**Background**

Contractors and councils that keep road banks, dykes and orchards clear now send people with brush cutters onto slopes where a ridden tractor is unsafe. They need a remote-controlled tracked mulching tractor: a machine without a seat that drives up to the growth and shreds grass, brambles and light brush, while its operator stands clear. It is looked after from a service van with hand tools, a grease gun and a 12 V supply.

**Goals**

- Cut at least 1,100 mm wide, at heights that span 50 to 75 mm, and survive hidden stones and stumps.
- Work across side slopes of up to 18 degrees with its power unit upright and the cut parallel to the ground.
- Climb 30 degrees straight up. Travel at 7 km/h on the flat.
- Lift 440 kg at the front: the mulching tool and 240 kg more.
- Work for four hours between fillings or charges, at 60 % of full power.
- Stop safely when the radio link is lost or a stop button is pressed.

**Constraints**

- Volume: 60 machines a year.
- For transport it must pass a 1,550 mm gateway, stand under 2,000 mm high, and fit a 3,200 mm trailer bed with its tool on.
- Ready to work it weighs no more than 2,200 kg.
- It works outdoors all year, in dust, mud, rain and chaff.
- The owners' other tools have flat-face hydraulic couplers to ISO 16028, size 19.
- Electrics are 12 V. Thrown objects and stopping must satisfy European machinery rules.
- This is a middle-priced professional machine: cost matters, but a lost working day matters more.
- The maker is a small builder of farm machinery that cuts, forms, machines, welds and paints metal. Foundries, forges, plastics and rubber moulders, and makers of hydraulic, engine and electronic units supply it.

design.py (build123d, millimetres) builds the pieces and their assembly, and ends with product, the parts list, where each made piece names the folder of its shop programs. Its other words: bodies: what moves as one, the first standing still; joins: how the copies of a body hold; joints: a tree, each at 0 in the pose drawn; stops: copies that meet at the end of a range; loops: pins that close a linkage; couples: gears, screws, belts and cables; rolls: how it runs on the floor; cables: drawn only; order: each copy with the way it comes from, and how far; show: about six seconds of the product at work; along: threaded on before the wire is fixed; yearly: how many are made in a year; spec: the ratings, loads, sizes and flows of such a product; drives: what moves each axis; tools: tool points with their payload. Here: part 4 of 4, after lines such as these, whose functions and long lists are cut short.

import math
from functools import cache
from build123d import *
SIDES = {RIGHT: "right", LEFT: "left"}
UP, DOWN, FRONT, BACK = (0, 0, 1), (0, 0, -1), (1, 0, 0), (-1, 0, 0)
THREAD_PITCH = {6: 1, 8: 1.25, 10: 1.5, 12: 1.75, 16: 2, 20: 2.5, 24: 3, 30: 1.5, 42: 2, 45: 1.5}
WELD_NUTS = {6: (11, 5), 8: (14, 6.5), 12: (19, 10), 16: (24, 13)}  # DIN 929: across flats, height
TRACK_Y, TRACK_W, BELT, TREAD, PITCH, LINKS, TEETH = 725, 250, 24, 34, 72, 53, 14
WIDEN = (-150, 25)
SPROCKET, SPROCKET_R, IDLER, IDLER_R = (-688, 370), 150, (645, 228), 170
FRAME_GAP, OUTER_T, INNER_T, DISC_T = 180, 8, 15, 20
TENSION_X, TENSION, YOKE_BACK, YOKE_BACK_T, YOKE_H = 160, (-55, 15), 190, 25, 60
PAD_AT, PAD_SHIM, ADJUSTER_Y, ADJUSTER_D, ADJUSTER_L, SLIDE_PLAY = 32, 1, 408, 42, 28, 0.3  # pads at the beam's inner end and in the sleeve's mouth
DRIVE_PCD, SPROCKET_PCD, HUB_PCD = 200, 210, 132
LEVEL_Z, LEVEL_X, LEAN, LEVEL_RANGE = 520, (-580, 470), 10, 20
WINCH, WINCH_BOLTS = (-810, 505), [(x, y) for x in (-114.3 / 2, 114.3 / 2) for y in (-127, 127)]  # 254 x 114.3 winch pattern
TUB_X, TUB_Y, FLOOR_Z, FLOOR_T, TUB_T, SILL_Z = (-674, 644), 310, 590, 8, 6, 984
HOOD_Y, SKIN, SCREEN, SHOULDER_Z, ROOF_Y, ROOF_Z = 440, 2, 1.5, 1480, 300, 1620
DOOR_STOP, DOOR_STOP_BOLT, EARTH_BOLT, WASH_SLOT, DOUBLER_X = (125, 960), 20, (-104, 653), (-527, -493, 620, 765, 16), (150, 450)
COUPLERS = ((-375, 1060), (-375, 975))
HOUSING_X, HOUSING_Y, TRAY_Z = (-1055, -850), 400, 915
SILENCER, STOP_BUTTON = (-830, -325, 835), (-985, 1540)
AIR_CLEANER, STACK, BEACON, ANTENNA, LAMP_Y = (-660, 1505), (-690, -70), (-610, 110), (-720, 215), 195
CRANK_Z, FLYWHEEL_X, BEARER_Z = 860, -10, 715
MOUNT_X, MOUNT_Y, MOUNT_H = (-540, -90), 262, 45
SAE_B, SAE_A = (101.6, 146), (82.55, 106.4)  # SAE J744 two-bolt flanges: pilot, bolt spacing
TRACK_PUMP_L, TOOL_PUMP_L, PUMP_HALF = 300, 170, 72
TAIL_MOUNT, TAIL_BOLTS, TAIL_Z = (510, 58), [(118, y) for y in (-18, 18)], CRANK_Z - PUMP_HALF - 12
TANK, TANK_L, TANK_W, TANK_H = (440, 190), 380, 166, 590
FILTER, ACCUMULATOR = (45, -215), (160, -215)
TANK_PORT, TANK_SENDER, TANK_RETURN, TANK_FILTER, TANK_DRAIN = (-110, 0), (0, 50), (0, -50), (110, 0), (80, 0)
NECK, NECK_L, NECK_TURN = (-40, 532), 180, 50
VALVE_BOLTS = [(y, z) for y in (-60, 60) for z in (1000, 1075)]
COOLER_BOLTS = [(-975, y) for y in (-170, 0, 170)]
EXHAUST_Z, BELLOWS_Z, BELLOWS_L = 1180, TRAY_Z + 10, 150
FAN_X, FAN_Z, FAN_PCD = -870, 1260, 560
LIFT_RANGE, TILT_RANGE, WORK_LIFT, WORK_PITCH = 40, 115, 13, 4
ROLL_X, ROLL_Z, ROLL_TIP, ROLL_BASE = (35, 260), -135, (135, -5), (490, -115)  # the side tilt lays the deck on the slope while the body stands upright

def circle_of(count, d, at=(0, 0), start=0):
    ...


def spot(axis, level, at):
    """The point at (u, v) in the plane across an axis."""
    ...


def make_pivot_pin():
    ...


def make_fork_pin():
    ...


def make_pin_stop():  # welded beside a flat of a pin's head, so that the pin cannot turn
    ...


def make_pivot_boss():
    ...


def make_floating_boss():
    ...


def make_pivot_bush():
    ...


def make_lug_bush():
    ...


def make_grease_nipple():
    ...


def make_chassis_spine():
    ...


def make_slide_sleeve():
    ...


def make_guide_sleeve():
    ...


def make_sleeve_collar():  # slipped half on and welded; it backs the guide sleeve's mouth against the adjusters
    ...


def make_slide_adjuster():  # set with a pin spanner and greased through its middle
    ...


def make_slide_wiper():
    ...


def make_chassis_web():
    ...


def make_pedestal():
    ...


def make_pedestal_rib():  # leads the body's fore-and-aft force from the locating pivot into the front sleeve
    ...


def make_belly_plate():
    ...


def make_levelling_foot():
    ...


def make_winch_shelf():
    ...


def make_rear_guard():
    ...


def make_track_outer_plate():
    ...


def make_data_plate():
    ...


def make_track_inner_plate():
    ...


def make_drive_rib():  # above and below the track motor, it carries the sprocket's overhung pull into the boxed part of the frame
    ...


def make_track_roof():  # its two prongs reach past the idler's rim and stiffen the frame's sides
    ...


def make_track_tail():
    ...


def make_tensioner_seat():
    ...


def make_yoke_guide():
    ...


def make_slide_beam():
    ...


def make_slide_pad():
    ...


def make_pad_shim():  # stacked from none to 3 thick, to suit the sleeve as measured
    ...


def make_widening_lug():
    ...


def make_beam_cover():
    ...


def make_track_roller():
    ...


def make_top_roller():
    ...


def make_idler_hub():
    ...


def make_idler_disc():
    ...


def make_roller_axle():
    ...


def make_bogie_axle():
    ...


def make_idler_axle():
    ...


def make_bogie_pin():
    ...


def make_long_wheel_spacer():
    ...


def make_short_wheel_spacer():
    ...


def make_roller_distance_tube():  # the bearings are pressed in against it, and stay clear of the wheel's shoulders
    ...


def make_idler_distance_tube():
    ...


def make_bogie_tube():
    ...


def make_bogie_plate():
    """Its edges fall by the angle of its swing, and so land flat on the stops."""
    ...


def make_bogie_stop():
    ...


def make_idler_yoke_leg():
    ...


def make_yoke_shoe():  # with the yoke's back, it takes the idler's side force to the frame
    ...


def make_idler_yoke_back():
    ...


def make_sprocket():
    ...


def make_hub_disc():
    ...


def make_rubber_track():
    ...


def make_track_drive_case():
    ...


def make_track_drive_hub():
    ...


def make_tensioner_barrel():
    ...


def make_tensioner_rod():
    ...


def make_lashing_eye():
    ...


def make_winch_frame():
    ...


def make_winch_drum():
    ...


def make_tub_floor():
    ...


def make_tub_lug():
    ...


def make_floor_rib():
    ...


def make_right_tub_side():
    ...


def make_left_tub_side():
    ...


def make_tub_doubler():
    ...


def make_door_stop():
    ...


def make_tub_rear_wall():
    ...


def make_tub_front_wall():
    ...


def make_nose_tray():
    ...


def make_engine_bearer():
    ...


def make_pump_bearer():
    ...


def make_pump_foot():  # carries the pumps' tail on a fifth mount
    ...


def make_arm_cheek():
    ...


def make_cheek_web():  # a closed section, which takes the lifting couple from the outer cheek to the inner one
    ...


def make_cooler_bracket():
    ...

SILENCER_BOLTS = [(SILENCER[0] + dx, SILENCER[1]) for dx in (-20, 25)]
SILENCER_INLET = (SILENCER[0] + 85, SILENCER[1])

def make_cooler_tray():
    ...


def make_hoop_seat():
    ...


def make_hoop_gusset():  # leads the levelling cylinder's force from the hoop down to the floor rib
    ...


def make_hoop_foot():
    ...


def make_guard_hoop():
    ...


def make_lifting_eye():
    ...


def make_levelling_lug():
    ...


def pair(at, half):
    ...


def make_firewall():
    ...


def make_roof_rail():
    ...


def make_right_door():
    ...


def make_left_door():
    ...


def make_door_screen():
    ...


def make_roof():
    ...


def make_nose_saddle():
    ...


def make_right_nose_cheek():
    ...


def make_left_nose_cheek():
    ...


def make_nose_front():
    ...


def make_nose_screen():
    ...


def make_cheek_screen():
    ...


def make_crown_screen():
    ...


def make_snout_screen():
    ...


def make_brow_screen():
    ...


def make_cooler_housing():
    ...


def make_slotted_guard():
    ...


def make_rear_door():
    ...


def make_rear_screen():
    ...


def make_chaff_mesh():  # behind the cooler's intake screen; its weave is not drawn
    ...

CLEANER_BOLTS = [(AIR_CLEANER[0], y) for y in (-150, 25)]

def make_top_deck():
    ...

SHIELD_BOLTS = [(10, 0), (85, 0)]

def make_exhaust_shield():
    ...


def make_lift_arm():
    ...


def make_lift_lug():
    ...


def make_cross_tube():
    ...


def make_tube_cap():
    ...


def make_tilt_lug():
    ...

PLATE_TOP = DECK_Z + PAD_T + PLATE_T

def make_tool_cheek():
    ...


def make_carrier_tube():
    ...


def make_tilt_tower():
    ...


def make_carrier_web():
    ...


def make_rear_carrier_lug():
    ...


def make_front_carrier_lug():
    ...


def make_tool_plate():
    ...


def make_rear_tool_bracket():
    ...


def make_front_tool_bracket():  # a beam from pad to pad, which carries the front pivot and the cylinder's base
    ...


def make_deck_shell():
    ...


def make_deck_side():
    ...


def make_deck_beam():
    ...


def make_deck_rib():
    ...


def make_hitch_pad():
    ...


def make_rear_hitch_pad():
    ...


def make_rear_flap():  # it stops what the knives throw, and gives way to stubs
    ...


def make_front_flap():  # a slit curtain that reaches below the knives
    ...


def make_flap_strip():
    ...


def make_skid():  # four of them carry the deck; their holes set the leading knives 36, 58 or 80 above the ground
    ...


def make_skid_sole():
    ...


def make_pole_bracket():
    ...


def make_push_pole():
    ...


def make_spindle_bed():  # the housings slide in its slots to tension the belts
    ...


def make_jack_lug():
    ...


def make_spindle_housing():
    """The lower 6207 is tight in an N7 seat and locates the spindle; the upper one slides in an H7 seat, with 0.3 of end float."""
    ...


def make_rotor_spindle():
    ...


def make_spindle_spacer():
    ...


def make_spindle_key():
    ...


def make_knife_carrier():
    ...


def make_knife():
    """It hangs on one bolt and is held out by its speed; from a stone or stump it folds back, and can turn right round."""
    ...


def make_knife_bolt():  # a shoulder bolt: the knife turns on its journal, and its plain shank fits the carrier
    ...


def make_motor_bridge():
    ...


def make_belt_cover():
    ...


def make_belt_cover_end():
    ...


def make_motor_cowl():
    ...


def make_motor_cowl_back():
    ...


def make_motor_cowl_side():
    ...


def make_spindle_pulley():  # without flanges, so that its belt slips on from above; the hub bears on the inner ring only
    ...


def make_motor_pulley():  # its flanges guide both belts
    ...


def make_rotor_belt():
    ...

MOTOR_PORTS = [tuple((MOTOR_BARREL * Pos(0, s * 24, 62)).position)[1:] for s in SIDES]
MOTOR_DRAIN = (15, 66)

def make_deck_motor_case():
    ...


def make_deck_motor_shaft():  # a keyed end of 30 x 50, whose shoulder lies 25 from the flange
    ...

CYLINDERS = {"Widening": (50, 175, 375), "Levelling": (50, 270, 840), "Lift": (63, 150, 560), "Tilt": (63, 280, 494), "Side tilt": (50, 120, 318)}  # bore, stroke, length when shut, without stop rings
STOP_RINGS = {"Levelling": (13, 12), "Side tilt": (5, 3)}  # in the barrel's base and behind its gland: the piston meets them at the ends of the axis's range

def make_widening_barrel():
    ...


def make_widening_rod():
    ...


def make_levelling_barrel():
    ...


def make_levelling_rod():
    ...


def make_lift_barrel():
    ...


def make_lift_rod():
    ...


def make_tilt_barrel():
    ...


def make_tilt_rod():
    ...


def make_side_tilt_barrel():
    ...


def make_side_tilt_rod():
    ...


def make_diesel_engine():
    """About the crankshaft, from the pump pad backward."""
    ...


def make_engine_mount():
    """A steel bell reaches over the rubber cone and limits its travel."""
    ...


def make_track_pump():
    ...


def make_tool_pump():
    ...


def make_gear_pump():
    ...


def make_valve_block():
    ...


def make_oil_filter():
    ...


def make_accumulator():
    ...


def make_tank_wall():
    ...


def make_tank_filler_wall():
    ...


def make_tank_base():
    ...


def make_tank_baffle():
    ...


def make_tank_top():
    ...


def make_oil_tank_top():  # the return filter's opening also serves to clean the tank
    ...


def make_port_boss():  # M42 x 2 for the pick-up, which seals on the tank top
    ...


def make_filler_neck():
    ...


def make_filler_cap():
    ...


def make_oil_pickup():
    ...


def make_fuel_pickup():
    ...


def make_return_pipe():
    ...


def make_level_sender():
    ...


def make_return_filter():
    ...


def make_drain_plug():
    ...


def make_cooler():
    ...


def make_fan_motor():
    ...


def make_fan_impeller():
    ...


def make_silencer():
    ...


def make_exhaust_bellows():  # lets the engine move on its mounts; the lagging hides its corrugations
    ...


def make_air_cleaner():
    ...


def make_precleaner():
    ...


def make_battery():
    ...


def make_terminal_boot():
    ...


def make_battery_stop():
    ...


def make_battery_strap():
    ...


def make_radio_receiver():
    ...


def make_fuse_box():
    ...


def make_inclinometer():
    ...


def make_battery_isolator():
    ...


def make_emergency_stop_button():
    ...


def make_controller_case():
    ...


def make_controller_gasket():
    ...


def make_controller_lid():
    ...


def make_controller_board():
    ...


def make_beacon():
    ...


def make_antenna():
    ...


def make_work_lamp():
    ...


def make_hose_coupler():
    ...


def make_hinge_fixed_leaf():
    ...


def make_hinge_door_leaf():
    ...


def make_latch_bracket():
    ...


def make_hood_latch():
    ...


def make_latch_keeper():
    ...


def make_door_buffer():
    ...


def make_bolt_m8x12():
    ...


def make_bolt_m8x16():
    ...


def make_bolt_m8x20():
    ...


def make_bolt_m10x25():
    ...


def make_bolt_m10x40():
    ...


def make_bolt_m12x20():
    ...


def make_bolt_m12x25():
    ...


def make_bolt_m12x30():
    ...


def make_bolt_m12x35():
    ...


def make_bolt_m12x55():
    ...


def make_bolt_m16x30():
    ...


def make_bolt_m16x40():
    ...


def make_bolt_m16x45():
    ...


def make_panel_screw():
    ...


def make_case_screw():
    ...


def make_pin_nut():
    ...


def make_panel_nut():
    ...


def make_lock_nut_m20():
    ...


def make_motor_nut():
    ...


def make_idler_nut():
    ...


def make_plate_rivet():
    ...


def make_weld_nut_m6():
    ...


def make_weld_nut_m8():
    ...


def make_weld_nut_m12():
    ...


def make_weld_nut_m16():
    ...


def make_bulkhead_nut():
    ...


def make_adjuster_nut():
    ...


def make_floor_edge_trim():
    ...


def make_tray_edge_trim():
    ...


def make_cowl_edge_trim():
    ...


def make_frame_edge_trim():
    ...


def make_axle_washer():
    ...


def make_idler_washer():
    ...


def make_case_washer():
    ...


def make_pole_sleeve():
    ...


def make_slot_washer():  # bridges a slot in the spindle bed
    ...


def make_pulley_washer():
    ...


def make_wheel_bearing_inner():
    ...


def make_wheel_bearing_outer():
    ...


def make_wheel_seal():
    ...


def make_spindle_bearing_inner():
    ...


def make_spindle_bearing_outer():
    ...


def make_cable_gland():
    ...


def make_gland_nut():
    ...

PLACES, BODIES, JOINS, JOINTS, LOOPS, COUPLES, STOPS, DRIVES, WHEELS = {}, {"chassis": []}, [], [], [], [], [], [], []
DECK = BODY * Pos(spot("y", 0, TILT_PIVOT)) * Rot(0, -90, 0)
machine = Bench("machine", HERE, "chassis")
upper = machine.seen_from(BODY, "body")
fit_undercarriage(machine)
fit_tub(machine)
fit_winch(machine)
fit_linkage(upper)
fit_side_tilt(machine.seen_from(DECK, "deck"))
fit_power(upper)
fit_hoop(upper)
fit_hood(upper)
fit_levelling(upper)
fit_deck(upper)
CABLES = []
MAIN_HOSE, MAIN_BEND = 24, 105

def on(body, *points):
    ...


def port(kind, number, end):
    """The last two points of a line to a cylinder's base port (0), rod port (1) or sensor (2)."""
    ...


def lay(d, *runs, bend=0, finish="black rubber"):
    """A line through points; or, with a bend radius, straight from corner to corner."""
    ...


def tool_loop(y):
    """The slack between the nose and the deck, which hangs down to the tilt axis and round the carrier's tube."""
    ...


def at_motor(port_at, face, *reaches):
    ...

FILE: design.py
for k, (y, z), port_at in zip(SIDES, COUPLERS, MOTOR_PORTS):  # tool circuit; outside, in a chafe sleeve
    x, top = 415 - k * 20, 1285 - k * 16
    lay(MAIN_HOSE, on("body", (405, -k * 16, 932), (405, -k * 16, top), (x, y, top), (x, y, z), (628, y, z)), bend=MAIN_BEND)
    lay(MAIN_HOSE + 4, on("body", (775, y, z), (990 - k * 30, y, z)), tool_loop(k * 32 - 200), on("tool carrier", (215, k * 32 - 200, -72)), at_motor(port_at, 62, 150, 0), bend=MAIN_BEND)
    lay(11, on("body", (770, 200, 1010 + k * 15), (905 + k * 16, 188, 1010 + k * 15), (915 + k * 16, 186, 900)), tool_loop(k * 8 + 215),
        on("tool carrier", (188, k * 8 + 215, -72), (188, 250 - k * 8, 70 - k * 8)), on("deck", (ROLL_X[1], 405 - k * 65, 70 - k * 8)), port("Side tilt", 1, k > 0)[1:], bend=35)
lay(5, on("body", (800, 200, 1070), (880, 172, 1070), (935, 168, 900)), tool_loop(190), on("tool carrier", (182, 190, -72), (182, 300, 30)), on("deck", (ROLL_X[1], 435, 15)),
    port("Side tilt", 1, 2)[1:], bend=25)
lay(12, on("body", (454, -240, 1211), (640, -252, 1222), (840, -170, 1140), (910, -170, 960), (980, -205, 850)), tool_loop(-200), on("tool carrier", (215, -200, -72)),
    at_motor(MOTOR_DRAIN, 55, 110, 0), bend=80)  # deck motor drain
for number, (s, side) in enumerate(SIDES.items(), 1):
    frame, motor_y = f"{side} track frame", s * (TRACK_Y - 185)
    for end, k in enumerate(SIDES):
        x, z = 118 + s * 50 + k * 13, SPROCKET[1] + k * 18
        lay(MAIN_HOSE, on("body", (x, s * 20, 788), (x, s * 20, 478 - k * 13)), on("chassis", (-150, s * (230 + k * 14), 445), (-480, s * (330 + k * 14), 425)),
            on(frame, (SPROCKET[0] + 25, motor_y - s * 115, z), (SPROCKET[0] + 25, motor_y - s * 12, z)), bend=MAIN_BEND)
        lay(11, on("body", (770, s * 150, 1010 + k * 15), (825, s * 150, 1010 + k * 15), (875 + k * 15, s * 160, 940), (790 + k * 50, s * 320, 820)), port("Lift", number, end))
        lay(11, on("body", (700 + k * 15, s * 45, 1100), (700 + k * 15, s * 45, 1160), (560, s * 45, 1360 + k * 8), (310, s * 220, 1360 + k * 8), (275, s * 370, 1270 + k * 8), (275, s * 470, 1270 + k * 8),
                   (280, s * (650 - 50 * end), 1275 - 215 * end)), port("Levelling", number, end))
        lay(11, on("body", (675 + k * 10, s * 72, 1100), (670 + k * 10, s * 72, 1145), (600, s * 72, 1160 + k * 7), (220, s * 72, 1070 + k * 7), (135 - k * 8, s * 72, 960), (135 - k * 8, s * 68, 700),
                   (135 - k * 8, s * 66, 575)), on("chassis", (40, s * (110 + 120 * end), 440)), port("Widening", number, end))
    lay(11, on("body", (770, s * 50, 995), (825, s * 50, 995), (870, s * 40, 930), (900 + s * 50, s * 20, 780)), port("Tilt", 1, number - 1))
    lay(5, on("body", (800, s * 150, 1070), (860, s * 145, 1060), (910, s * 140, 940), (780, s * 305, 810)), port("Lift", number, 2))
    aft = on("body", (740, s * 20, 1100), (735, s * 20, 1170), (620, s * 58, 1200), (200, s * 58, 1110), (28, s * 68, 1010), (28, s * 68, 800), (35, s * 50, 580))
    lay(10, aft, on("chassis", (-80, s * 115, 495), (-440, s * 270, 450)), on(frame, (SPROCKET[0] - 25, s * 440, 395), (SPROCKET[0] - 25, motor_y, 395)))  # brake release
    lay(12, on("body", (118, s * 25, 788), (118, s * 25, 700), (118, s * 25, 580)), on("chassis", (40, s * 45, 450), (-170, s * 180, 432), (-450, s * 272, 422)),
        on(frame, (SPROCKET[0] - 25, s * 440, 345), (SPROCKET[0] - 25, motor_y, 345)))  # track motor drain
    lay(11, on("body", (160, -215 + s * 6, 793), (160, -205 + s * 6, 835), (165 + s * 8, -110, 800), (165 + s * 8, -52, 680), (165 + s * 8, -50, 575)), on("chassis", (130, s * 150, 450), (100, s * 430, 420)),
        on(frame, (90, s * 560, 290), (90, s * 660, 290), (100, s * TRACK_Y, IDLER[1]), (TENSION_X, s * TRACK_Y, IDLER[1])))  # accumulator to tensioner
    lay(11, on("body", (722, s * 8, 1100), (715, s * 8, 1200), (560, s * 7 + 45, 1240), (380, s * 7 + 45, 1205), (200, s * 8, 1150), (105, s * 66, 1020), (105, s * 66, 800), (100, s * 50, 575)),
        on("chassis", (0, 70 + s * 8, 495), (-450, 228 + s * 8, 415), (-640, 228 + s * 8, 415), (-715, 220 + s * 15, 495), (-760, 220 + s * 15, 505)))  # winch
lay(5, on("body", (800, 0, 1070), (860, 0, 1060), (900, 0, 940), (905, 0, 780)), port("Tilt", 1, 2))

lay(40, on("body", (330, -158, 1248), (330, -12, 1248), (332, -50, 1025), (520, -54, 1025), (520, -10, 906)), bend=90)  # suction
lay(14, on("body", (595, 10, 906), (595, 10, 1080), (635, 0, 1155), (685, 0, 1145), (690, 0, 1100)))  # gear pump to valve block
lay(16, on("body", (690, -130, 1100), (690, -170, 1235), (596, -190, 1235)), bend=60)  # valve block to return filter
lay(10, on("body", (740, -60, 1100), (735, -60, 1185), (620, -70, 1222), (230, -75, 1130), (165, -170, 920), (160, -215, 840), (160, -215, 793)))  # valve block to accumulator
lay(19, on("body", (560, -38, 840), (548, -68, 820), (460, -72, 765), (260, -72, 755), (120, -125, 830), (60, -195, 885), (*FILTER, 823)))  # charge pump to filter
lay(19, on("body", (45, -165, 630), (48, -125, 655), (62, -105, 790), (70, -54, 830)))  # filter to track pump
for s in SIDES:  # on to the tool pump, and its case drain back
    lay(14, on("body", (225, s * 54, 820), (235, s * 76, 798), (330, s * 76, 795), (350, s * 54, 820)))
lay(19, on("body", (158, 54, 880), (158, 130, 880), (60, 300, 880), (-450, 320, 1020), (-800, 348, 1080), (-920, 348, 1080)), bend=60)  # pump cases to cooler, on the side away from the exhaust
lay(19, on("body", (-920, -348, 1480), (-820, -348, 1480), (-600, -310, 1440), (-150, -310, 1380), (185, -235, 1266), (340, -245, 1235), (440, -190, 1235), (504, -190, 1235)),
    bend=60)  # cooler to return filter
for k, tank_end in zip(SIDES, (((330, 190, 1228), (330, 190, 1270)), ((454, 140, 1211), (495, 140, 1211), (495, 150, 1275)))):  # fuel feed and return
    lay(10, on("body", *tank_end, (180, 150 - k * 8, 1240), (-100, 215 - k * 6, 1100), (-250, 150 - k * 12, 1020), (-320, 150 - k * 12, 1020)), bend=30)
lay(30, on("body", (-595, 60, 1190), (-670, 70, 1215), (-760, 300, 1400), (-840, 348, 1450), (-920, 348, 1450)))  # coolant
lay(30, on("body", (-560, 135, 900), (-570, 230, 910), (-700, 330, 1000), (-830, 348, 1020), (-920, 348, 1020)))
lay(52, on("body", (-585, -110, 1505), (-470, -120, 1495), (-230, -225, 1340), (-230, -225, 1210), (-310, -215, 1180)))  # intake
lay(66, on("body", (-435, -215, EXHAUST_Z), (*SILENCER_INLET, EXHAUST_Z), (*SILENCER_INLET, BELLOWS_Z + BELLOWS_L)), bend=90, finish="stainless steel")  # exhaust pipe of 46 in 10 of lagging
lay(8, on("chassis", (WINCH[0], 0, WINCH[1] + 59), (-880, 0, 545), (-945, 0, 450), (-960, 0, 370)), finish="steel")  # the winch rope, stowed; it pays off the drum

lay(11, on("body", (178, 138, 785), (178, 138, 850), (165, 130, 1150), (160, 205, 1265), (160, 364, 1282), (160, 364, 1359)), bend=40, finish="red rubber")  # battery to isolator
lay(11, on("body", (152, 344, 1359), (152, 344, 1298), (70, 230, 1290), (-60, 240, 1020), (-200, 172, 995), (-200, 172, 934)), bend=40, finish="red rubber")  # starter
lay(11, on("body", (-480, 190, 1110), (-420, 215, 1110), (-260, 215, 1030), (-240, 172, 985), (-240, 172, 934)), finish="red rubber")  # alternator
lay(11, on("body", (168, 330, 1359), (168, 330, 1315), (164, 256, 1315), (164, 256, 1365)), bend=35, finish="red rubber")  # fuse box
lay(11, on("body", (22, 138, 785), (22, 138, 830), (0, 130, 870), (-24, 130, 870)))  # earth to the engine
lay(11, on("body", (22, 138, 785), (30, 150, 860), (70, 200, 1100), (140, 240, 1320), (140, 240, 1365)), bend=40)  # earth to the fuse box
for s in SIDES:  # earth straps across the engine's mounts
    lay(8, on("body", (-35, s * 178, CRANK_Z), (-20, s * 280, 810), (-20, s * 284, EARTH_BOLT[1]), (EARTH_BOLT[0] + 6, s * 289, EARTH_BOLT[1])), bend=30)
lay(5, on("body", (129, 200, 1390), (60, 205, 1340), (-60, 200, 1060), (-160, 175, 985), (-160, 172, 934)))  # start relay to starter
lay(7, on("body", (129, 180, 1420), (60, 175, 1410), (-110, 125, 1330), (-150, 104, 1260), (-150, 104, 1220)))  # glow relay to the glow plugs
lay(7, on("body", (129, 215, 1415), (50, 218, 1390), (-200, 215, 1210), (-340, 195, 1140), (-390, 160, 1110), (-390, 160, 1075)))  # governor: supply, CAN, and its output for the glow relay
supply = on("body", (165, 175, 1365), (160, 160, 1320), (160, 115, 1270), (190, 90, 1255), (235, 50, 1270), (235, -25, 1280), (210, -50, 1330), (210, -50, 1345), (210, -50, 1380))
lay(9, supply, on("body", (209, -52, 1406)))  # fuse box to J1
lay(7, on("body", (148, 175, 1365), (146, 150, 1322), (150, 60, 1262), (165, -70, 1250), (205, -110, 1262), (222, -200, 1305), (222, -215, 1345)))  # receiver's supply, its stop relays, its output for the lamp relay, and CAN onward to the fan
lay(6, on("body", (210, -180, 1345), (205, -165, 1305), (194, -40, 1300), (194, 25, 1300), (210, 50, 1338), (210, 50, 1385), (214, 55, 1435), (207, 56, 1458)))  # receiver to J4
lay(5, on("body", (200, -31, 1580), (200, -90, 1580), (200, -190, 1545), (200, -190, 1495)))  # inclinometer
lay(9, on("body", (200, 20, 972), (200, 20, 1020), (230, 30, 1100), (210, 0, 1280), (210, 0, 1340), (210, 0, 1384)))  # loom to the pumps
for leads in (((212, -8, 1398), (207, -19, 1406)), ((212, 8, 1398), (207, 20, 1406)), ((214, -5, 1425), (214, -28, 1460), (207, -38, 1474))):  # J2, J3, J5
    lay(5, on("body", (210, 0, 1384), *leads))
lay(3, supply, on("body", (218, -35, 1400), (218, 5, 1404), (207, 22, 1406)))  # start relay to J3, by a core of the supply cable
for x in (70, 345):
    lay(6, on("body", (200, 0, 972), (200, 0, 1005), (x, 0, 1005), (x, 0, 972)))
for s in SIDES:  # level senders, into the loom
    y = s * TANK[1] + TANK_SENDER[1]
    lay(4, on("body", (TANK[0] - 18, y, 1208), (325 - s * 45, y, 1212), (265, s * 125, 1212), (210, 0, 1280), (210, 0, 1384)), bend=30)
lay(7, on("body", (70, 20, 972), (60, 25, 1040), (-80, 170, 1090), (-330, 160, 1105), (-350, 160, 1075)))  # fuel solenoid and engine sensors
lay(5, on("body", (345, 20, 972), (350, 30, 1030), (600, 45, 1130), (720, 95, 1150), (775, 100, 1135), (775, 100, 1095)))  # brake release coil
lay(7, on("body", (237, -200, 1400), (300, -190, 1400), (650, -120, 1340), (775, -100, 1170), (775, -100, 1095)))  # CAN and coil rail to the valve block
rearward = on("body", (129, 230, 1440), (90, 230, 1460), (40, 230, 1545), (-60, 230, 1560), (-400, 230, 1560))
lay(14, rearward, on("body", (-500, 230, 1560), (-720, 170, 1370), (-730, 20, FAN_Z), (-770, 0, FAN_Z)))  # fan: supply and CAN
lay(5, rearward, on("body", (-500, 180, 1580), (-585, 114, 1582), (*BEACON, 1609)))
lay(7, rearward, on("body", (-470, 150, 1565), (-480, -150, 1565), (-560, -260, 1560), (-800, -378, 1530), (-955, -378, 1530), (STOP_BUTTON[0], -385, STOP_BUTTON[1]), (STOP_BUTTON[0], -HOUSING_Y, STOP_BUTTON[1])))
lay(4, on("body", (210, -250, 1345), (212, -245, 1305), (185, -235, 1268), (140, -240, 1320), (110, -225, 1490), (40, -190, 1570), (-60, -120, 1580), (-540, 200, 1580), (-700, 215, 1582), (*ANTENNA, 1609)))
for s in SIDES:  # lamps
    lay(5, on("body", (165, 195, 1365), (163, 172, 1315), (163, 128, 1268), (200, 120, 1262), (250, 130, 1330), (255, s * LAMP_Y, 1590), (275, s * LAMP_Y, 1650), (285, s * LAMP_Y, 1685)))

S355, S235, SHEET, WEAR = "structural steel S355", "mild steel S235", "steel DC01", "wear steel 450 HB"
GREY, WHITE, BLACK, RED, ZINC = "#343a42 paint", "#ecebe0 paint", "#1b1c1e paint", "#c4302a paint", "zinc steel"
MADE = [
    (S355, GREY, "Belly plate, Chassis spine, Slide sleeve, Guide sleeve, Sleeve collar, Chassis web, Pedestal, Pedestal rib, Levelling foot, Winch shelf, Rear guard, Track inner plate, Track outer plate, "
                 "Slide beam, Drive rib, Track roof, Tensioner seat, Widening lug, Yoke guide, Idler yoke back, Idler yoke leg, Yoke shoe, Idler hub, Idler disc, Battery stop, "
                 "Bogie tube, Bogie plate, Bogie stop, Hub disc, Tub floor, Floor rib, Tub lug, Pivot boss, Floating boss, Pin stop, Right tub side, Left tub side, Tub doubler, "
                 "Engine bearer, Pump bearer, Pump foot, Hoop gusset, Hoop seat, Arm cheek, Cheek web, Tub rear wall, Tub front wall, Cooler bracket, "
                 "Cross tube, Tube cap, Tilt lug, Lift arm, Lift lug, Carrier tube, Carrier web, Rear carrier lug, Front carrier lug, Tool cheek, Tilt tower, "
                 "Tool plate, Rear tool bracket, Front tool bracket, Guard hoop, Hoop foot, Levelling lug, Pole bracket"),
    (S235, GREY, "Track tail, Beam cover, Nose tray, Cooler tray, Door stop, Firewall, Roof rail, Cooler housing, Slotted guard, Top deck, "
                 "Tank base, Tank wall, Tank filler wall, Tank baffle, Tank top, Oil tank top, Port boss, Battery strap"),
    (SHEET, WHITE, "Right door, Left door, Rear door, Roof, Nose saddle, Nose front, Right nose cheek, Left nose cheek, Belt cover, Belt cover end"),
    (SHEET, BLACK, "Door screen, Rear screen, Nose screen, Cheek screen, Crown screen, Snout screen, Brow screen, Exhaust shield"),
    (S355, WHITE, "Deck shell, Deck side, Deck beam, Deck rib, Hitch pad, Rear hitch pad, Spindle bed, Jack lug, Skid"),
    (S235, WHITE, "Motor bridge, Motor cowl, Motor cowl back, Motor cowl side, Flap strip"),
    (S355, RED, "Push pole, Lifting eye"),
    (S355, "#c8571e paint", "Knife carrier"),
    (WEAR, GREY, "Sprocket, Knife"),
    (WEAR, WHITE, "Skid sole"),
    ("steel C45", GREY, "Track roller, Top roller, Spindle housing"),
    ("steel C45", ZINC, "Roller axle, Bogie axle, Idler axle, Spindle spacer, Long wheel spacer, Short wheel spacer, Roller distance tube, Idler distance tube"),
    ("alloy steel 42CrMo4", ZINC, "Pivot pin, Fork pin, Bogie pin, Rotor spindle, Knife bolt"),
    (S235, ZINC, "Pole sleeve"),
    ("galvanised steel DX51D", "galvanised steel", "Pad shim"),
    ("rubber NR", "#c4302a rubber", "Rear flap"),
    ("rubber NR", "#d8d6cc rubber", "Front flap"),
    ("foam", "black rubber", "Controller gasket"),
    ("phosphor bronze", "bronze", "Pivot bush, Slide adjuster"),
    ("acetal (POM)", "black plastic", "Slide pad"),
    ("PA12", "black plastic", "Controller case"),
    ("aluminium 5052-H32", "aluminium", "Controller lid, Data plate"),
    ("FR4", "green plastic", "Controller board"),
]


def threads(d, axis, a, b, points=((0, 0),), male=False):
    return [{"male": male, "d": d, "pitch": THREAD_PITCH[d], "from": spot(axis, a, at), "to": spot(axis, b, at)} for at in points]


def stud(d, length):
    return threads(d, "z", 0, -length, male=True)


def bought(name, finish, grams, *tapped, material="steel"):
    return {"bought": name, "finish": finish, "material": material, "grams": grams, **({"threads": sum(tapped, [])} if tapped else {})}


TRACK_DRIVE = "track drive: 30 cc piston motor 320 bar, planetary reducer 15:1 and spring brake, 1900 N m at the hub"
TENSIONER = "hydraulic track tensioner cylinder 50 x 70, 200 bar, with check valve and gas recoil from 28 kN"
WINCH_UNIT = "hydraulic motor winch 20 kN with planetary gearbox, brake and rope"
FAN_UNIT = "reversing brushless fan motor 12 V 850 W, CAN, with 500 mm impeller and finger guard"
DECK_MOTOR = "hydraulic bent-axis piston motor 30 cc 320 bar, ISO 3019-2 flange 100, keyed shaft 30 x 50 in taper roller bearings, with brake valve set at 100 bar and anti-cavitation valve"
WHEEL_BEARING, SPINDLE_BEARING = "double-row ball bearing 3205-2RS C3 25 x 52 x 20.6", "ball bearing 6207-2RS C3 35 x 72 x 17"
DRAW_LATCH = "rubber T-handle draw latch on a hinge bracket with M6 stud"
BOUGHT = {  # bolts go in with medium thread lock
    **{f"Bolt {size}": {"bought": f"ISO4017 {size}"} for size in ("M8x12", "M8x16", "M8x20", "M10x25", "M10x40", "M12x20", "M12x25", "M12x30", "M12x35", "M12x55", "M16x30", "M16x40", "M16x45")},
    "Panel screw": {"bought": "ISO7380 M6x12"},
    "Case screw": {"bought": "TAPPING 2.9x9.5"},
    "Panel nut": {"bought": "ISO7040 M6"},
    "Pin nut": {"bought": "ISO7040 M24"},
    "Lock nut M20": {"bought": "ISO7040 M20"},
    "Idler nut": {"bought": "ISO4035 M20"},
    "Motor nut": {"bought": "ISO7040 M10"},
    "Plate rivet": {"bought": "RIVET 4x9.5"},
    "Door buffer": {"bought": "FOOT 16x4"},
    "Adjuster nut": bought("lock nut DIN 80705 M42 x 2", ZINC, 100, threads(ADJUSTER_D, "z", 0, 10)),
    "Slide wiper": bought("wiper strip 5 x 12, cut to length", "black rubber", 25, material="rubber NBR"),
    **{f"Weld nut M{d}": bought(f"weld nut DIN 929 M{d}", "steel", round(0.0045 * flats ** 2 * height), threads(d, "z", 0, height)) for d, (flats, height) in WELD_NUTS.items()},
    "Bulkhead nut": bought("bulkhead lock nut M30 x 1.5", ZINC, 70, threads(30, "z", 0, 12)),
    "Grease nipple": bought("grease nipple DIN 71412 A M6", ZINC, 3, stud(6, 5.5)),
    "Lug bush": bought("slit tension bush DIN 1498 30 x 38 x 20, hardened spring steel", "blackened steel", 65),
    **{f"{where} edge trim": bought(f"edge trim for {t} mm plate, cut to length", "black rubber", grams, material="rubber EPDM")
       for where, t, grams in (("Floor", FLOOR_T, 40), ("Tray", 3, 50), ("Cowl", 3, 15), ("Frame", INNER_T, 10))},
    "Case washer": {"bought": "ISO7089 M6"},
    "Slot washer": {"bought": "ISO7089 M12"},  # 300 HV
    "Idler washer": {"bought": "ISO7089 M20"},
    "Axle washer": bought("washer ISO 7093 M20", ZINC, 78),
    "Pulley washer": bought("washer ISO 7094 M12", ZINC, 44),
    "Cable gland": {"bought": "GLAND M16"},
    "Gland nut": bought("gland lock nut M16 x 1.5", "brass", 2.8, [{**threads(16, "z", 0, 3)[0], "pitch": 1.5}], material="brass"),
    "Wheel bearing inner": bought(WHEEL_BEARING, "steel", 65),
    "Wheel bearing outer": bought(WHEEL_BEARING, "steel", 115),
    "Wheel seal": bought("shaft seal DIN 3760 AS 32 x 52 x 7, NBR, with dust lip", "black rubber", 16, material="rubber NBR"),
    "Spindle bearing inner": bought(SPINDLE_BEARING, "steel", 110),
    "Spindle bearing outer": bought(SPINDLE_BEARING, "steel", 180),
    "Spindle key": bought("parallel key DIN 6885 A 8 x 7 x 50", "steel", 21),
    "Rubber track": bought(f"rubber track {TRACK_W} x {PITCH} x {LINKS}, high lugs, steel cords and forged cores", "black rubber", 68000, material="rubber"),
    "Track drive case": bought(TRACK_DRIVE, GREY, 19000, threads(12, "z", -90, -68, circle_of(8, DRIVE_PCD))),
    "Track drive hub": bought(TRACK_DRIVE, GREY, 15000, threads(12, "z", -10, -30, circle_of(8, SPROCKET_PCD)), threads(16, "z", 88, 56, circle_of(5, HUB_PCD))),
    "Tensioner barrel": bought(TENSIONER, GREY, 3400, threads(12, "z", 0, 18, [(0, -52), (0, 52)])),
    "Tensioner rod": bought(TENSIONER, "chrome", 1000, threads(16, "z", 270, 244)),
    **{f"{kind} {part}": bought(f"hydraulic cylinder, bore {bore}, rod 32, stroke {stroke}, 200 bar, with " + "stop rings, " * (kind in STOP_RINGS) + "load-holding valve and greased eye"
                                + " and position sensor" * (kind in ("Lift", "Tilt", "Side tilt")) + ", the valve piloted open in float" * (kind in ("Lift", "Side tilt")), finish, round(grams, -2))
       for kind, (bore, stroke, shut) in CYLINDERS.items() for part, finish, grams in (("barrel", GREY, 2000 + bore * stroke // 7), ("rod", "chrome", 1100 + 6 * shut))},
    "Lashing eye": bought("swivel lashing eye M16", RED, 450, stud(16, 24)),
    "Winch frame": bought(WINCH_UNIT, BLACK, 18000, threads(12, "z", -80, -58, WINCH_BOLTS)),
    "Winch drum": bought(WINCH_UNIT, "steel", 10000),
    "Diesel engine": bought("turbo diesel engine, 4 cylinders, 41 kW at 3000 rpm, with starter, glow plugs, electronic governor on CAN, alternator 12 V 120 A, coupling and SAE B pump pad", "#4a5058 paint", 165000,
                            threads(12, "x", 0, -26, pair((0, 0), SAE_B[1] / 2))),
    "Engine mount": bought("captive cone engine mount 62 x 45, M12, snubbed at 3 mm each way", ZINC, 420,  # rubber in a steel bell; its travel is not drawn
                           stud(12, 18), threads(12, "z", MOUNT_H, MOUNT_H - 15)),
    "Track pump": bought("tandem closed-loop piston pump 2 x 21 cc 320 bar, 12 V proportional control", BLACK, 27000,
                         threads(12, "x", TRACK_PUMP_L, TRACK_PUMP_L - 22, pair((0, 0), SAE_B[1] / 2))),
    "Tool pump": bought("closed-loop piston pump 28 cc 320 bar, 12 V proportional control", BLACK, 16000,
                        threads(10, "x", TOOL_PUMP_L, TOOL_PUMP_L - 22, pair((0, 0), SAE_A[1] / 2)), threads(10, "z", -PUMP_HALF, 18 - PUMP_HALF, TAIL_BOLTS)),
    "Gear pump": bought("tandem gear pump, 6 cc 200 bar and 11 cc 25 bar, SAE A", "aluminium", 4600, material="aluminium"),
    "Valve block": bought("proportional valve block, 8 sections, two with float, 200 bar, with port relief valves and 12 V CAN drivers", "steel", 19000, threads(8, "x", 0, 16, VALVE_BOLTS)),
    "Oil filter": bought("hydraulic filter 10 micron with bypass valve", "#2a4a9a paint", 1900, stud(16, 22)),
    "Accumulator": bought("diaphragm accumulator 0.75 L 210 bar", BLACK, 2700, stud(16, 22)),
    "Filler cap": bought("filler cap with NBR seal and roll-over breather, M45 x 1.5", BLACK, 180, threads(45, "z", 0, -15)),
    "Filler neck": bought("weld-on filler neck, 45 degrees, M45 x 1.5", GREY, 460, threads(45, "z", NECK_L, NECK_L - 18, male=True)),
    "Oil pickup": bought("tank pick-up, bore 32, with swivel elbow and NBR seal, M42 x 2", ZINC, 1600, stud(42, 25)),
    "Fuel pickup": bought("tank pick-up, bore 8, with NBR seal, M42 x 2", ZINC, 900, stud(42, 25)),
    "Return pipe": bought("tank return pipe, bore 10, with banjo head and NBR seal, M16", ZINC, 240, stud(16, 18)),
    "Level sender": bought("resistive tank level sender, 560 long, with NBR seal, M16", "stainless steel", 260, stud(16, 18)),
    "Return filter": bought("tank-top return filter 60 L/min, 10 micron, with two inlets, bypass valve, down pipe and NBR seal", "aluminium", 1100, material="aluminium"),
    "Drain plug": bought("magnetic drain plug M16 with NBR bonded seal", ZINC, 45, stud(16, 12)),
    "Chaff mesh": bought("woven stainless wire mesh, 1 mm aperture, 60 % open, cut to size", "blackened steel", 350, material="stainless steel 304"),
    "Terminal boot": bought("insulating boot for a battery post", "red rubber", 20, material="rubber EPDM"),
    "Hose coupler": bought("flat-face bulkhead coupler ISO 16028 size 19", ZINC, 1100, stud(30, 22)),
    "Cooler": bought("combined water and oil cooler with fan shroud", BLACK, 24000, threads(12, "z", TRAY_Z + 5, TRAY_Z + 30, COOLER_BOLTS),
                     threads(8, "x", FAN_X, FAN_X - 16, circle_of(4, FAN_PCD, (0, FAN_Z), 45)), material="aluminium"),
    "Fan motor": bought(FAN_UNIT, "black plastic", 2900, material="PA6-GF30"),
    "Fan impeller": bought(FAN_UNIT, "black plastic", 800, material="PA6-GF30"),
    "Silencer": bought("exhaust silencer with spark arrester", BLACK, 4200, threads(8, "y", -78, -60, SHIELD_BOLTS),
                       threads(8, "z", 80, 65, [(x - SILENCER[0], 0) for x, _ in SILENCER_BOLTS])),
    "Exhaust bellows": bought(f"lagged exhaust bellows, bore 46, {BELLOWS_L} long, 10 mm of travel each way, with a band clip at each end", "stainless steel", 450, material="stainless steel 304"),
    "Air cleaner": bought("dry air cleaner, 6 inch", "black plastic", 1700, threads(8, "z", ROOF_Z, ROOF_Z - 15, CLEANER_BOLTS), material="PA6-GF30"),
    "Precleaner": bought("cyclone precleaner with band clip, 52 mm", "black plastic", 350, material="PA6-GF30"),
    "Battery": bought("AGM lead starter battery 12 V 50 Ah", "black plastic", 14000, material="PP"),
    "Radio receiver": bought("radio receiver 2.4 GHz 12 V 3 W, CAN, two stop relays, sold as a set with its joystick console", "#d8b020 plastic", 700, material="PA6-GF30"),
    "Fuse box": bought("sealed fuse and relay box 12 V, main fuse 125 A", "black plastic", 550, material="PA6-GF30"),
    "Inclinometer": bought("two-axis inclinometer 12 V, CAN", "aluminium", 160, material="aluminium"),
    "Battery isolator": bought("battery isolator switch 12 V 250 A", "#c4302a plastic", 260, material="PA6-GF30"),
    "Emergency stop button": bought("emergency stop mushroom button in a box, two contacts 12 V 10 A", "#c4302a plastic", 190, material="PC"),
    "Beacon": bought("amber LED beacon 12 V 10 W", "#e8701a plastic", 420, stud(12, 16), material="PC"),
    "Antenna": bought("antenna 2.4 GHz", "black plastic", 60, stud(12, 16), material="PC"),
    "Work lamp": bought("LED work lamp 12 V 18 W", "aluminium", 300, stud(6, 8), material="aluminium"),
    "Hinge fixed leaf": bought("butt hinge 80 x 70", ZINC, 95),
    "Hinge door leaf": bought("butt hinge 80 x 70", ZINC, 75),
    "Latch bracket": bought(DRAW_LATCH, ZINC, 30, stud(6, 8)),
    "Hood latch": bought(DRAW_LATCH, "black rubber", 22, material="rubber EPDM"),
    "Latch keeper": bought("draw latch keeper with M6 stud", ZINC, 40, stud(6, 11)),
    "Deck motor case": bought(DECK_MOTOR, BLACK, 9500),
    "Deck motor shaft": bought(DECK_MOTOR, "steel", 2000),
    "Spindle pulley": bought("toothed pulley 44-8M without flanges, bore 30 with keyway", "blackened steel", 3600),
    "Motor pulley": bought("toothed pulley 44-8M, two tracks, with keyed taper clamp bush, bore 30", "blackened steel", 3800),
    "Rotor belt": bought("toothed belt 1000-8M-30, carbon cord", "black rubber", 150, material="rubber"),
}

if __name__ == "__main__":
    def copies(piece, shape):
        return [place * shape for place in PLACES[piece]]

    assembly = Compound(children=[
        *copies("Belly plate", make_belly_plate()),  # Belly plate
        *copies("Chassis spine", make_chassis_spine()),  # Chassis spine
        *copies("Slide sleeve", make_slide_sleeve()),  # Slide sleeve
        *copies("Guide sleeve", make_guide_sleeve()),  # Guide sleeve
        *copies("Sleeve collar", make_sleeve_collar()),  # Sleeve collar
        *copies("Chassis web", make_chassis_web()),  # Chassis web
        *copies("Pin stop", make_pin_stop()),  # Pin stop
        *copies("Pedestal", make_pedestal()),  # Pedestal
        *copies("Pedestal rib", make_pedestal_rib()),  # Pedestal rib
        *copies("Levelling foot", make_levelling_foot()),  # Levelling foot
        *copies("Winch shelf", make_winch_shelf()),  # Winch shelf
        *copies("Lug bush", make_lug_bush()),  # Lug bush
        *copies("Widening barrel", make_widening_barrel()),  # Widening barrel
        *copies("Widening rod", make_widening_rod()),  # Widening rod
        *copies("Pivot pin", make_pivot_pin()),  # Pivot pin
        *copies("Pin nut", make_pin_nut()),  # Pin nut
        *copies("Grease nipple", make_grease_nipple()),  # Grease nipple
        *copies("Track inner plate", make_track_inner_plate()),  # Track inner plate
        *copies("Slide beam", make_slide_beam()),  # Slide beam
        *copies("Drive rib", make_drive_rib()),  # Drive rib
        *copies("Track tail", make_track_tail()),  # Track tail
        *copies("Track roof", make_track_roof()),  # Track roof
        *copies("Tensioner seat", make_tensioner_seat()),  # Tensioner seat
        *copies("Bogie stop", make_bogie_stop()),  # Bogie stop
        *copies("Widening lug", make_widening_lug()),  # Widening lug
        *copies("Yoke guide", make_yoke_guide()),  # Yoke guide
        *copies("Track outer plate", make_track_outer_plate()),  # Track outer plate
        *copies("Weld nut M16", make_weld_nut_m16()),  # Weld nut M16
        *copies("Data plate", make_data_plate()),  # Data plate
        *copies("Plate rivet", make_plate_rivet()),  # Plate rivet
        *copies("Idler yoke back", make_idler_yoke_back()),  # Idler yoke back
        *copies("Idler yoke leg", make_idler_yoke_leg()),  # Idler yoke leg
        *copies("Yoke shoe", make_yoke_shoe()),  # Yoke shoe
        *copies("Tensioner barrel", make_tensioner_barrel()),  # Tensioner barrel
        *copies("Tensioner rod", make_tensioner_rod()),  # Tensioner rod
        *copies("Bolt M16x45", make_bolt_m16x45()),  # Bolt M16x45
        *copies("Idler hub", make_idler_hub()),  # Idler hub
        *copies("Idler disc", make_idler_disc()),  # Idler disc
        *copies("Wheel bearing inner", make_wheel_bearing_inner()),  # Wheel bearing inner
        *copies("Wheel bearing outer", make_wheel_bearing_outer()),  # Wheel bearing outer
        *copies("Wheel seal", make_wheel_seal()),  # Wheel seal
        *copies("Short wheel spacer", make_short_wheel_spacer()),  # Short wheel spacer
        *copies("Idler distance tube", make_idler_distance_tube()),  # Idler distance tube
        *copies("Idler axle", make_idler_axle()),  # Idler axle
        *copies("Idler washer", make_idler_washer()),  # Idler washer
        *copies("Idler nut", make_idler_nut()),  # Idler nut
        *copies("Bolt M12x25", make_bolt_m12x25()),  # Bolt M12x25
        *copies("Bogie tube", make_bogie_tube()),  # Bogie tube
        *copies("Bogie plate", make_bogie_plate()),  # Bogie plate
        *copies("Pivot bush", make_pivot_bush()),  # Pivot bush
        *copies("Track roller", make_track_roller()),  # Track roller
        *copies("Roller distance tube", make_roller_distance_tube()),  # Roller distance tube
        *copies("Bogie axle", make_bogie_axle()),  # Bogie axle
        *copies("Axle washer", make_axle_washer()),  # Axle washer
        *copies("Lock nut M20", make_lock_nut_m20()),  # Lock nut M20
        *copies("Bogie pin", make_bogie_pin()),  # Bogie pin
        *copies("Long wheel spacer", make_long_wheel_spacer()),  # Long wheel spacer
        *copies("Roller axle", make_roller_axle()),  # Roller axle
        *copies("Top roller", make_top_roller()),  # Top roller
        *copies("Track drive case", make_track_drive_case()),  # Track drive case
        *copies("Track drive hub", make_track_drive_hub()),  # Track drive hub
        *copies("Bolt M12x30", make_bolt_m12x30()),  # Bolt M12x30
        *copies("Sprocket", make_sprocket()),  # Sprocket
        *copies("Bolt M12x35", make_bolt_m12x35()),  # Bolt M12x35
        *copies("Hub disc", make_hub_disc()),  # Hub disc
        *copies("Bolt M16x30", make_bolt_m16x30()),  # Bolt M16x30
        *copies("Rubber track", make_rubber_track()),  # Rubber track
        *copies("Frame edge trim", make_frame_edge_trim()),  # Frame edge trim
        *copies("Beam cover", make_beam_cover()),  # Beam cover
        *copies("Bolt M8x12", make_bolt_m8x12()),  # Bolt M8x12
        *copies("Lashing eye", make_lashing_eye()),  # Lashing eye
        *copies("Pad shim", make_pad_shim()),  # Pad shim
        *copies("Slide pad", make_slide_pad()),  # Slide pad
        *copies("Fork pin", make_fork_pin()),  # Fork pin
        *copies("Slide adjuster", make_slide_adjuster()),  # Slide adjuster
        *copies("Adjuster nut", make_adjuster_nut()),  # Adjuster nut
        *copies("Slide wiper", make_slide_wiper()),  # Slide wiper
        *copies("Tub floor", make_tub_floor()),  # Tub floor
        *copies("Tub lug", make_tub_lug()),  # Tub lug
        *copies("Floating boss", make_floating_boss()),  # Floating boss
        *copies("Pivot boss", make_pivot_boss()),  # Pivot boss
        *copies("Pump bearer", make_pump_bearer()),  # Pump bearer
        *copies("Weld nut M12", make_weld_nut_m12()),  # Weld nut M12
        *copies("Battery stop", make_battery_stop()),  # Battery stop
        *copies("Floor rib", make_floor_rib()),  # Floor rib
        *copies("Right tub side", make_right_tub_side()),  # Right tub side
        *copies("Tub doubler", make_tub_doubler()),  # Tub doubler
        *copies("Engine bearer", make_engine_bearer()),  # Engine bearer
        *copies("Hoop gusset", make_hoop_gusset()),  # Hoop gusset
        *copies("Hoop seat", make_hoop_seat()),  # Hoop seat
        *copies("Arm cheek", make_arm_cheek()),  # Arm cheek
        *copies("Cheek web", make_cheek_web()),  # Cheek web
        *copies("Left tub side", make_left_tub_side()),  # Left tub side
        *copies("Tub rear wall", make_tub_rear_wall()),  # Tub rear wall
        *copies("Tub front wall", make_tub_front_wall()),  # Tub front wall
        *copies("Nose tray", make_nose_tray()),  # Nose tray
        *copies("Cooler bracket", make_cooler_bracket()),  # Cooler bracket
        *copies("Cooler tray", make_cooler_tray()),  # Cooler tray
        *copies("Weld nut M8", make_weld_nut_m8()),  # Weld nut M8
        *copies("Floor edge trim", make_floor_edge_trim()),  # Floor edge trim
        *copies("Tray edge trim", make_tray_edge_trim()),  # Tray edge trim
        *copies("Door stop", make_door_stop()),  # Door stop
        *copies("Bolt M8x16", make_bolt_m8x16()),  # Bolt M8x16
        *copies("Door buffer", make_door_buffer()),  # Door buffer
        *copies("Winch frame", make_winch_frame()),  # Winch frame
        *copies("Winch drum", make_winch_drum()),  # Winch drum
        *copies("Rear guard", make_rear_guard()),  # Rear guard
        *copies("Cross tube", make_cross_tube()),  # Cross tube
        *copies("Tilt lug", make_tilt_lug()),  # Tilt lug
        *copies("Lift arm", make_lift_arm()),  # Lift arm
        *copies("Lift lug", make_lift_lug()),  # Lift lug
        *copies("Tilt barrel", make_tilt_barrel()),  # Tilt barrel
        *copies("Tilt rod", make_tilt_rod()),  # Tilt rod
        *copies("Lift barrel", make_lift_barrel()),  # Lift barrel
        *copies("Lift rod", make_lift_rod()),  # Lift rod
        *copies("Carrier tube", make_carrier_tube()),  # Carrier tube
        *copies("Tilt tower", make_tilt_tower()),  # Tilt tower
        *copies("Carrier web", make_carrier_web()),  # Carrier web
        *copies("Tool cheek", make_tool_cheek()),  # Tool cheek
        *copies("Tube cap", make_tube_cap()),  # Tube cap
        *copies("Rear carrier lug", make_rear_carrier_lug()),  # Rear carrier lug
        *copies("Front carrier lug", make_front_carrier_lug()),  # Front carrier lug
        *copies("Tool plate", make_tool_plate()),  # Tool plate
        *copies("Rear tool bracket", make_rear_tool_bracket()),  # Rear tool bracket
        *copies("Front tool bracket", make_front_tool_bracket()),  # Front tool bracket
        *copies("Side tilt barrel", make_side_tilt_barrel()),  # Side tilt barrel
        *copies("Side tilt rod", make_side_tilt_rod()),  # Side tilt rod
        *copies("Valve block", make_valve_block()),  # Valve block
        *copies("Hose coupler", make_hose_coupler()),  # Hose coupler
        *copies("Bulkhead nut", make_bulkhead_nut()),  # Bulkhead nut
        *copies("Oil filter", make_oil_filter()),  # Oil filter
        *copies("Accumulator", make_accumulator()),  # Accumulator
        *copies("Tank base", make_tank_base()),  # Tank base
        *copies("Tank filler wall", make_tank_filler_wall()),  # Tank filler wall
        *copies("Tank baffle", make_tank_baffle()),  # Tank baffle
        *copies("Tank wall", make_tank_wall()),  # Tank wall
        *copies("Oil tank top", make_oil_tank_top()),  # Oil tank top
        *copies("Port boss", make_port_boss()),  # Port boss
        *copies("Filler neck", make_filler_neck()),  # Filler neck
        *copies("Filler cap", make_filler_cap()),  # Filler cap
        *copies("Drain plug", make_drain_plug()),  # Drain plug
        *copies("Oil pickup", make_oil_pickup()),  # Oil pickup
        *copies("Level sender", make_level_sender()),  # Level sender
        *copies("Return pipe", make_return_pipe()),  # Return pipe
        *copies("Return filter", make_return_filter()),  # Return filter
        *copies("Bolt M8x20", make_bolt_m8x20()),  # Bolt M8x20
        *copies("Tank top", make_tank_top()),  # Tank top
        *copies("Fuel pickup", make_fuel_pickup()),  # Fuel pickup
        *copies("Battery", make_battery()),  # Battery
        *copies("Battery strap", make_battery_strap()),  # Battery strap
        *copies("Terminal boot", make_terminal_boot()),  # Terminal boot
        *copies("Engine mount", make_engine_mount()),  # Engine mount
        *copies("Diesel engine", make_diesel_engine()),  # Diesel engine
        *copies("Track pump", make_track_pump()),  # Track pump
        *copies("Tool pump", make_tool_pump()),  # Tool pump
        *copies("Gear pump", make_gear_pump()),  # Gear pump
        *copies("Bolt M10x25", make_bolt_m10x25()),  # Bolt M10x25
        *copies("Pump foot", make_pump_foot()),  # Pump foot
        *copies("Silencer", make_silencer()),  # Silencer
        *copies("Exhaust bellows", make_exhaust_bellows()),  # Exhaust bellows
        *copies("Exhaust shield", make_exhaust_shield()),  # Exhaust shield
        *copies("Cooler", make_cooler()),  # Cooler
        *copies("Bolt M12x20", make_bolt_m12x20()),  # Bolt M12x20
        *copies("Fan motor", make_fan_motor()),  # Fan motor
        *copies("Fan impeller", make_fan_impeller()),  # Fan impeller
        *copies("Guard hoop", make_guard_hoop()),  # Guard hoop
        *copies("Hoop foot", make_hoop_foot()),  # Hoop foot
        *copies("Lifting eye", make_lifting_eye()),  # Lifting eye
        *copies("Levelling lug", make_levelling_lug()),  # Levelling lug
        *copies("Firewall", make_firewall()),  # Firewall
        *copies("Roof rail", make_roof_rail()),  # Roof rail
        *copies("Controller case", make_controller_case()),  # Controller case
        *copies("Cable gland", make_cable_gland()),  # Cable gland
        *copies("Gland nut", make_gland_nut()),  # Gland nut
        *copies("Controller board", make_controller_board()),  # Controller board
        *copies("Case screw", make_case_screw()),  # Case screw
        *copies("Controller gasket", make_controller_gasket()),  # Controller gasket
        *copies("Controller lid", make_controller_lid()),  # Controller lid
        *copies("Case washer", make_case_washer()),  # Case washer
        *copies("Panel screw", make_panel_screw()),  # Panel screw
        *copies("Radio receiver", make_radio_receiver()),  # Radio receiver
        *copies("Inclinometer", make_inclinometer()),  # Inclinometer
        *copies("Fuse box", make_fuse_box()),  # Fuse box
        *copies("Battery isolator", make_battery_isolator()),  # Battery isolator
        *copies("Bolt M16x40", make_bolt_m16x40()),  # Bolt M16x40
        *copies("Cooler housing", make_cooler_housing()),  # Cooler housing
        *copies("Weld nut M6", make_weld_nut_m6()),  # Weld nut M6
        *copies("Slotted guard", make_slotted_guard()),  # Slotted guard
        *copies("Emergency stop button", make_emergency_stop_button()),  # Emergency stop button
        *copies("Top deck", make_top_deck()),  # Top deck
        *copies("Air cleaner", make_air_cleaner()),  # Air cleaner
        *copies("Precleaner", make_precleaner()),  # Precleaner
        *copies("Beacon", make_beacon()),  # Beacon
        *copies("Antenna", make_antenna()),  # Antenna
        *copies("Roof", make_roof()),  # Roof
        *copies("Nose saddle", make_nose_saddle()),  # Nose saddle
        *copies("Nose front", make_nose_front()),  # Nose front
        *copies("Right nose cheek", make_right_nose_cheek()),  # Right nose cheek
        *copies("Left nose cheek", make_left_nose_cheek()),  # Left nose cheek
        *copies("Nose screen", make_nose_screen()),  # Nose screen
        *copies("Cheek screen", make_cheek_screen()),  # Cheek screen
        *copies("Crown screen", make_crown_screen()),  # Crown screen
        *copies("Snout screen", make_snout_screen()),  # Snout screen
        *copies("Brow screen", make_brow_screen()),  # Brow screen
        *copies("Work lamp", make_work_lamp()),  # Work lamp
        *copies("Latch keeper", make_latch_keeper()),  # Latch keeper
        *copies("Panel nut", make_panel_nut()),  # Panel nut
        *copies("Latch bracket", make_latch_bracket()),  # Latch bracket
        *copies("Hood latch", make_hood_latch()),  # Hood latch
        *copies("Right door", make_right_door()),  # Right door
        *copies("Door screen", make_door_screen()),  # Door screen
        *copies("Hinge fixed leaf", make_hinge_fixed_leaf()),  # Hinge fixed leaf
        *copies("Hinge door leaf", make_hinge_door_leaf()),  # Hinge door leaf
        *copies("Left door", make_left_door()),  # Left door
        *copies("Rear door", make_rear_door()),  # Rear door
        *copies("Rear screen", make_rear_screen()),  # Rear screen
        *copies("Chaff mesh", make_chaff_mesh()),  # Chaff mesh
        *copies("Levelling barrel", make_levelling_barrel()),  # Levelling barrel
        *copies("Levelling rod", make_levelling_rod()),  # Levelling rod
        *copies("Deck shell", make_deck_shell()),  # Deck shell
        *copies("Deck side", make_deck_side()),  # Deck side
        *copies("Deck beam", make_deck_beam()),  # Deck beam
        *copies("Spindle bed", make_spindle_bed()),  # Spindle bed
        *copies("Rear hitch pad", make_rear_hitch_pad()),  # Rear hitch pad
        *copies("Hitch pad", make_hitch_pad()),  # Hitch pad
        *copies("Deck rib", make_deck_rib()),  # Deck rib
        *copies("Jack lug", make_jack_lug()),  # Jack lug
        *copies("Pole bracket", make_pole_bracket()),  # Pole bracket
        *copies("Rear flap", make_rear_flap()),  # Rear flap
        *copies("Flap strip", make_flap_strip()),  # Flap strip
        *copies("Front flap", make_front_flap()),  # Front flap
        *copies("Push pole", make_push_pole()),  # Push pole
        *copies("Pole sleeve", make_pole_sleeve()),  # Pole sleeve
        *copies("Bolt M12x55", make_bolt_m12x55()),  # Bolt M12x55

        *copies("Skid", make_skid()),  # Skid
        *copies("Skid sole", make_skid_sole()),  # Skid sole
        *copies("Spindle housing", make_spindle_housing()),  # Spindle housing
        *copies("Spindle bearing inner", make_spindle_bearing_inner()),  # Spindle bearing inner
        *copies("Spindle bearing outer", make_spindle_bearing_outer()),  # Spindle bearing outer
        *copies("Rotor spindle", make_rotor_spindle()),  # Rotor spindle
        *copies("Spindle spacer", make_spindle_spacer()),  # Spindle spacer
        *copies("Slot washer", make_slot_washer()),  # Slot washer
        *copies("Spindle key", make_spindle_key()),  # Spindle key
        *copies("Spindle pulley", make_spindle_pulley()),  # Spindle pulley
        *copies("Pulley washer", make_pulley_washer()),  # Pulley washer
        *copies("Knife carrier", make_knife_carrier()),  # Knife carrier
        *copies("Knife", make_knife()),  # Knife
        *copies("Knife bolt", make_knife_bolt()),  # Knife bolt
        *copies("Motor bridge", make_motor_bridge()),  # Motor bridge
        *copies("Deck motor case", make_deck_motor_case()),  # Deck motor case
        *copies("Deck motor shaft", make_deck_motor_shaft()),  # Deck motor shaft
        *copies("Bolt M10x40", make_bolt_m10x40()),  # Bolt M10x40
        *copies("Motor nut", make_motor_nut()),  # Motor nut
        *copies("Motor pulley", make_motor_pulley()),  # Motor pulley
        *copies("Rotor belt", make_rotor_belt()),  # Rotor belt
        *copies("Belt cover", make_belt_cover()),  # Belt cover
        *copies("Belt cover end", make_belt_cover_end()),  # Belt cover end
        *copies("Motor cowl", make_motor_cowl()),  # Motor cowl
        *copies("Motor cowl back", make_motor_cowl_back()),  # Motor cowl back
        *copies("Motor cowl side", make_motor_cowl_side()),  # Motor cowl side
        *copies("Cowl edge trim", make_cowl_edge_trim()),  # Cowl edge trim
    ])

CUTTING = {"levelling": 0, "side tilt": LEAN, "lift": WORK_LIFT, "tilt": 90 + WORK_LIFT + WORK_PITCH}  # about 14 above the ground as the body leans here, 10 with it upright; from there the deck floats down onto its skids
product = {
    "name": "Radio-controlled tracked mulching tractor",
    "yearly": 60,
    "pieces": {**{name: {"folder": name.lower().replace(" ", "_"), "material": material, "finish": finish} for material, finish, names in MADE for name in names.split(", ")},
               **BOUGHT},
    "bodies": BODIES,
    "joins": JOINS,
    "joints": JOINTS,
    "stops": STOPS,
    "loops": LOOPS,
    "couples": COUPLES,
    "drives": DRIVES,
    "rolls": {"along": FRONT, "wheels": WHEELS},
    "tools": [{"on": "Tool plate-1", "at": list((DECK * Pos(300, 0, PLATE_TOP)).position), "payload_kg": 240}],  # the arms' 440 kg, less the deck of about 200 that they carry
    "cables": CABLES,  # also the hoses for oil, fuel, coolant, air and exhaust, whose bores and end fittings are not drawn
    "order": machine.steps,
    "show": [{"move": {"levelling": LEAN}, "seconds": 1},
             {"move": {"lift": 28, "tilt": TILT_RANGE}, "seconds": 2},
             {"move": {**CUTTING, "cutter drive": 720}, "seconds": 1.5},
             {"move": {"roll": 1000, "cutter drive": 3600, "fan": 1800}, "seconds": 2.5, "steady": True},
             {"move": {"lift": 35, "side tilt": -12, "right widening": WIDEN[0], "left widening": WIDEN[0]}, "seconds": 1.5}],
    "spec": {"grams": 1840000,
             "volts": 12, "use": "vehicle, outdoor"},
}
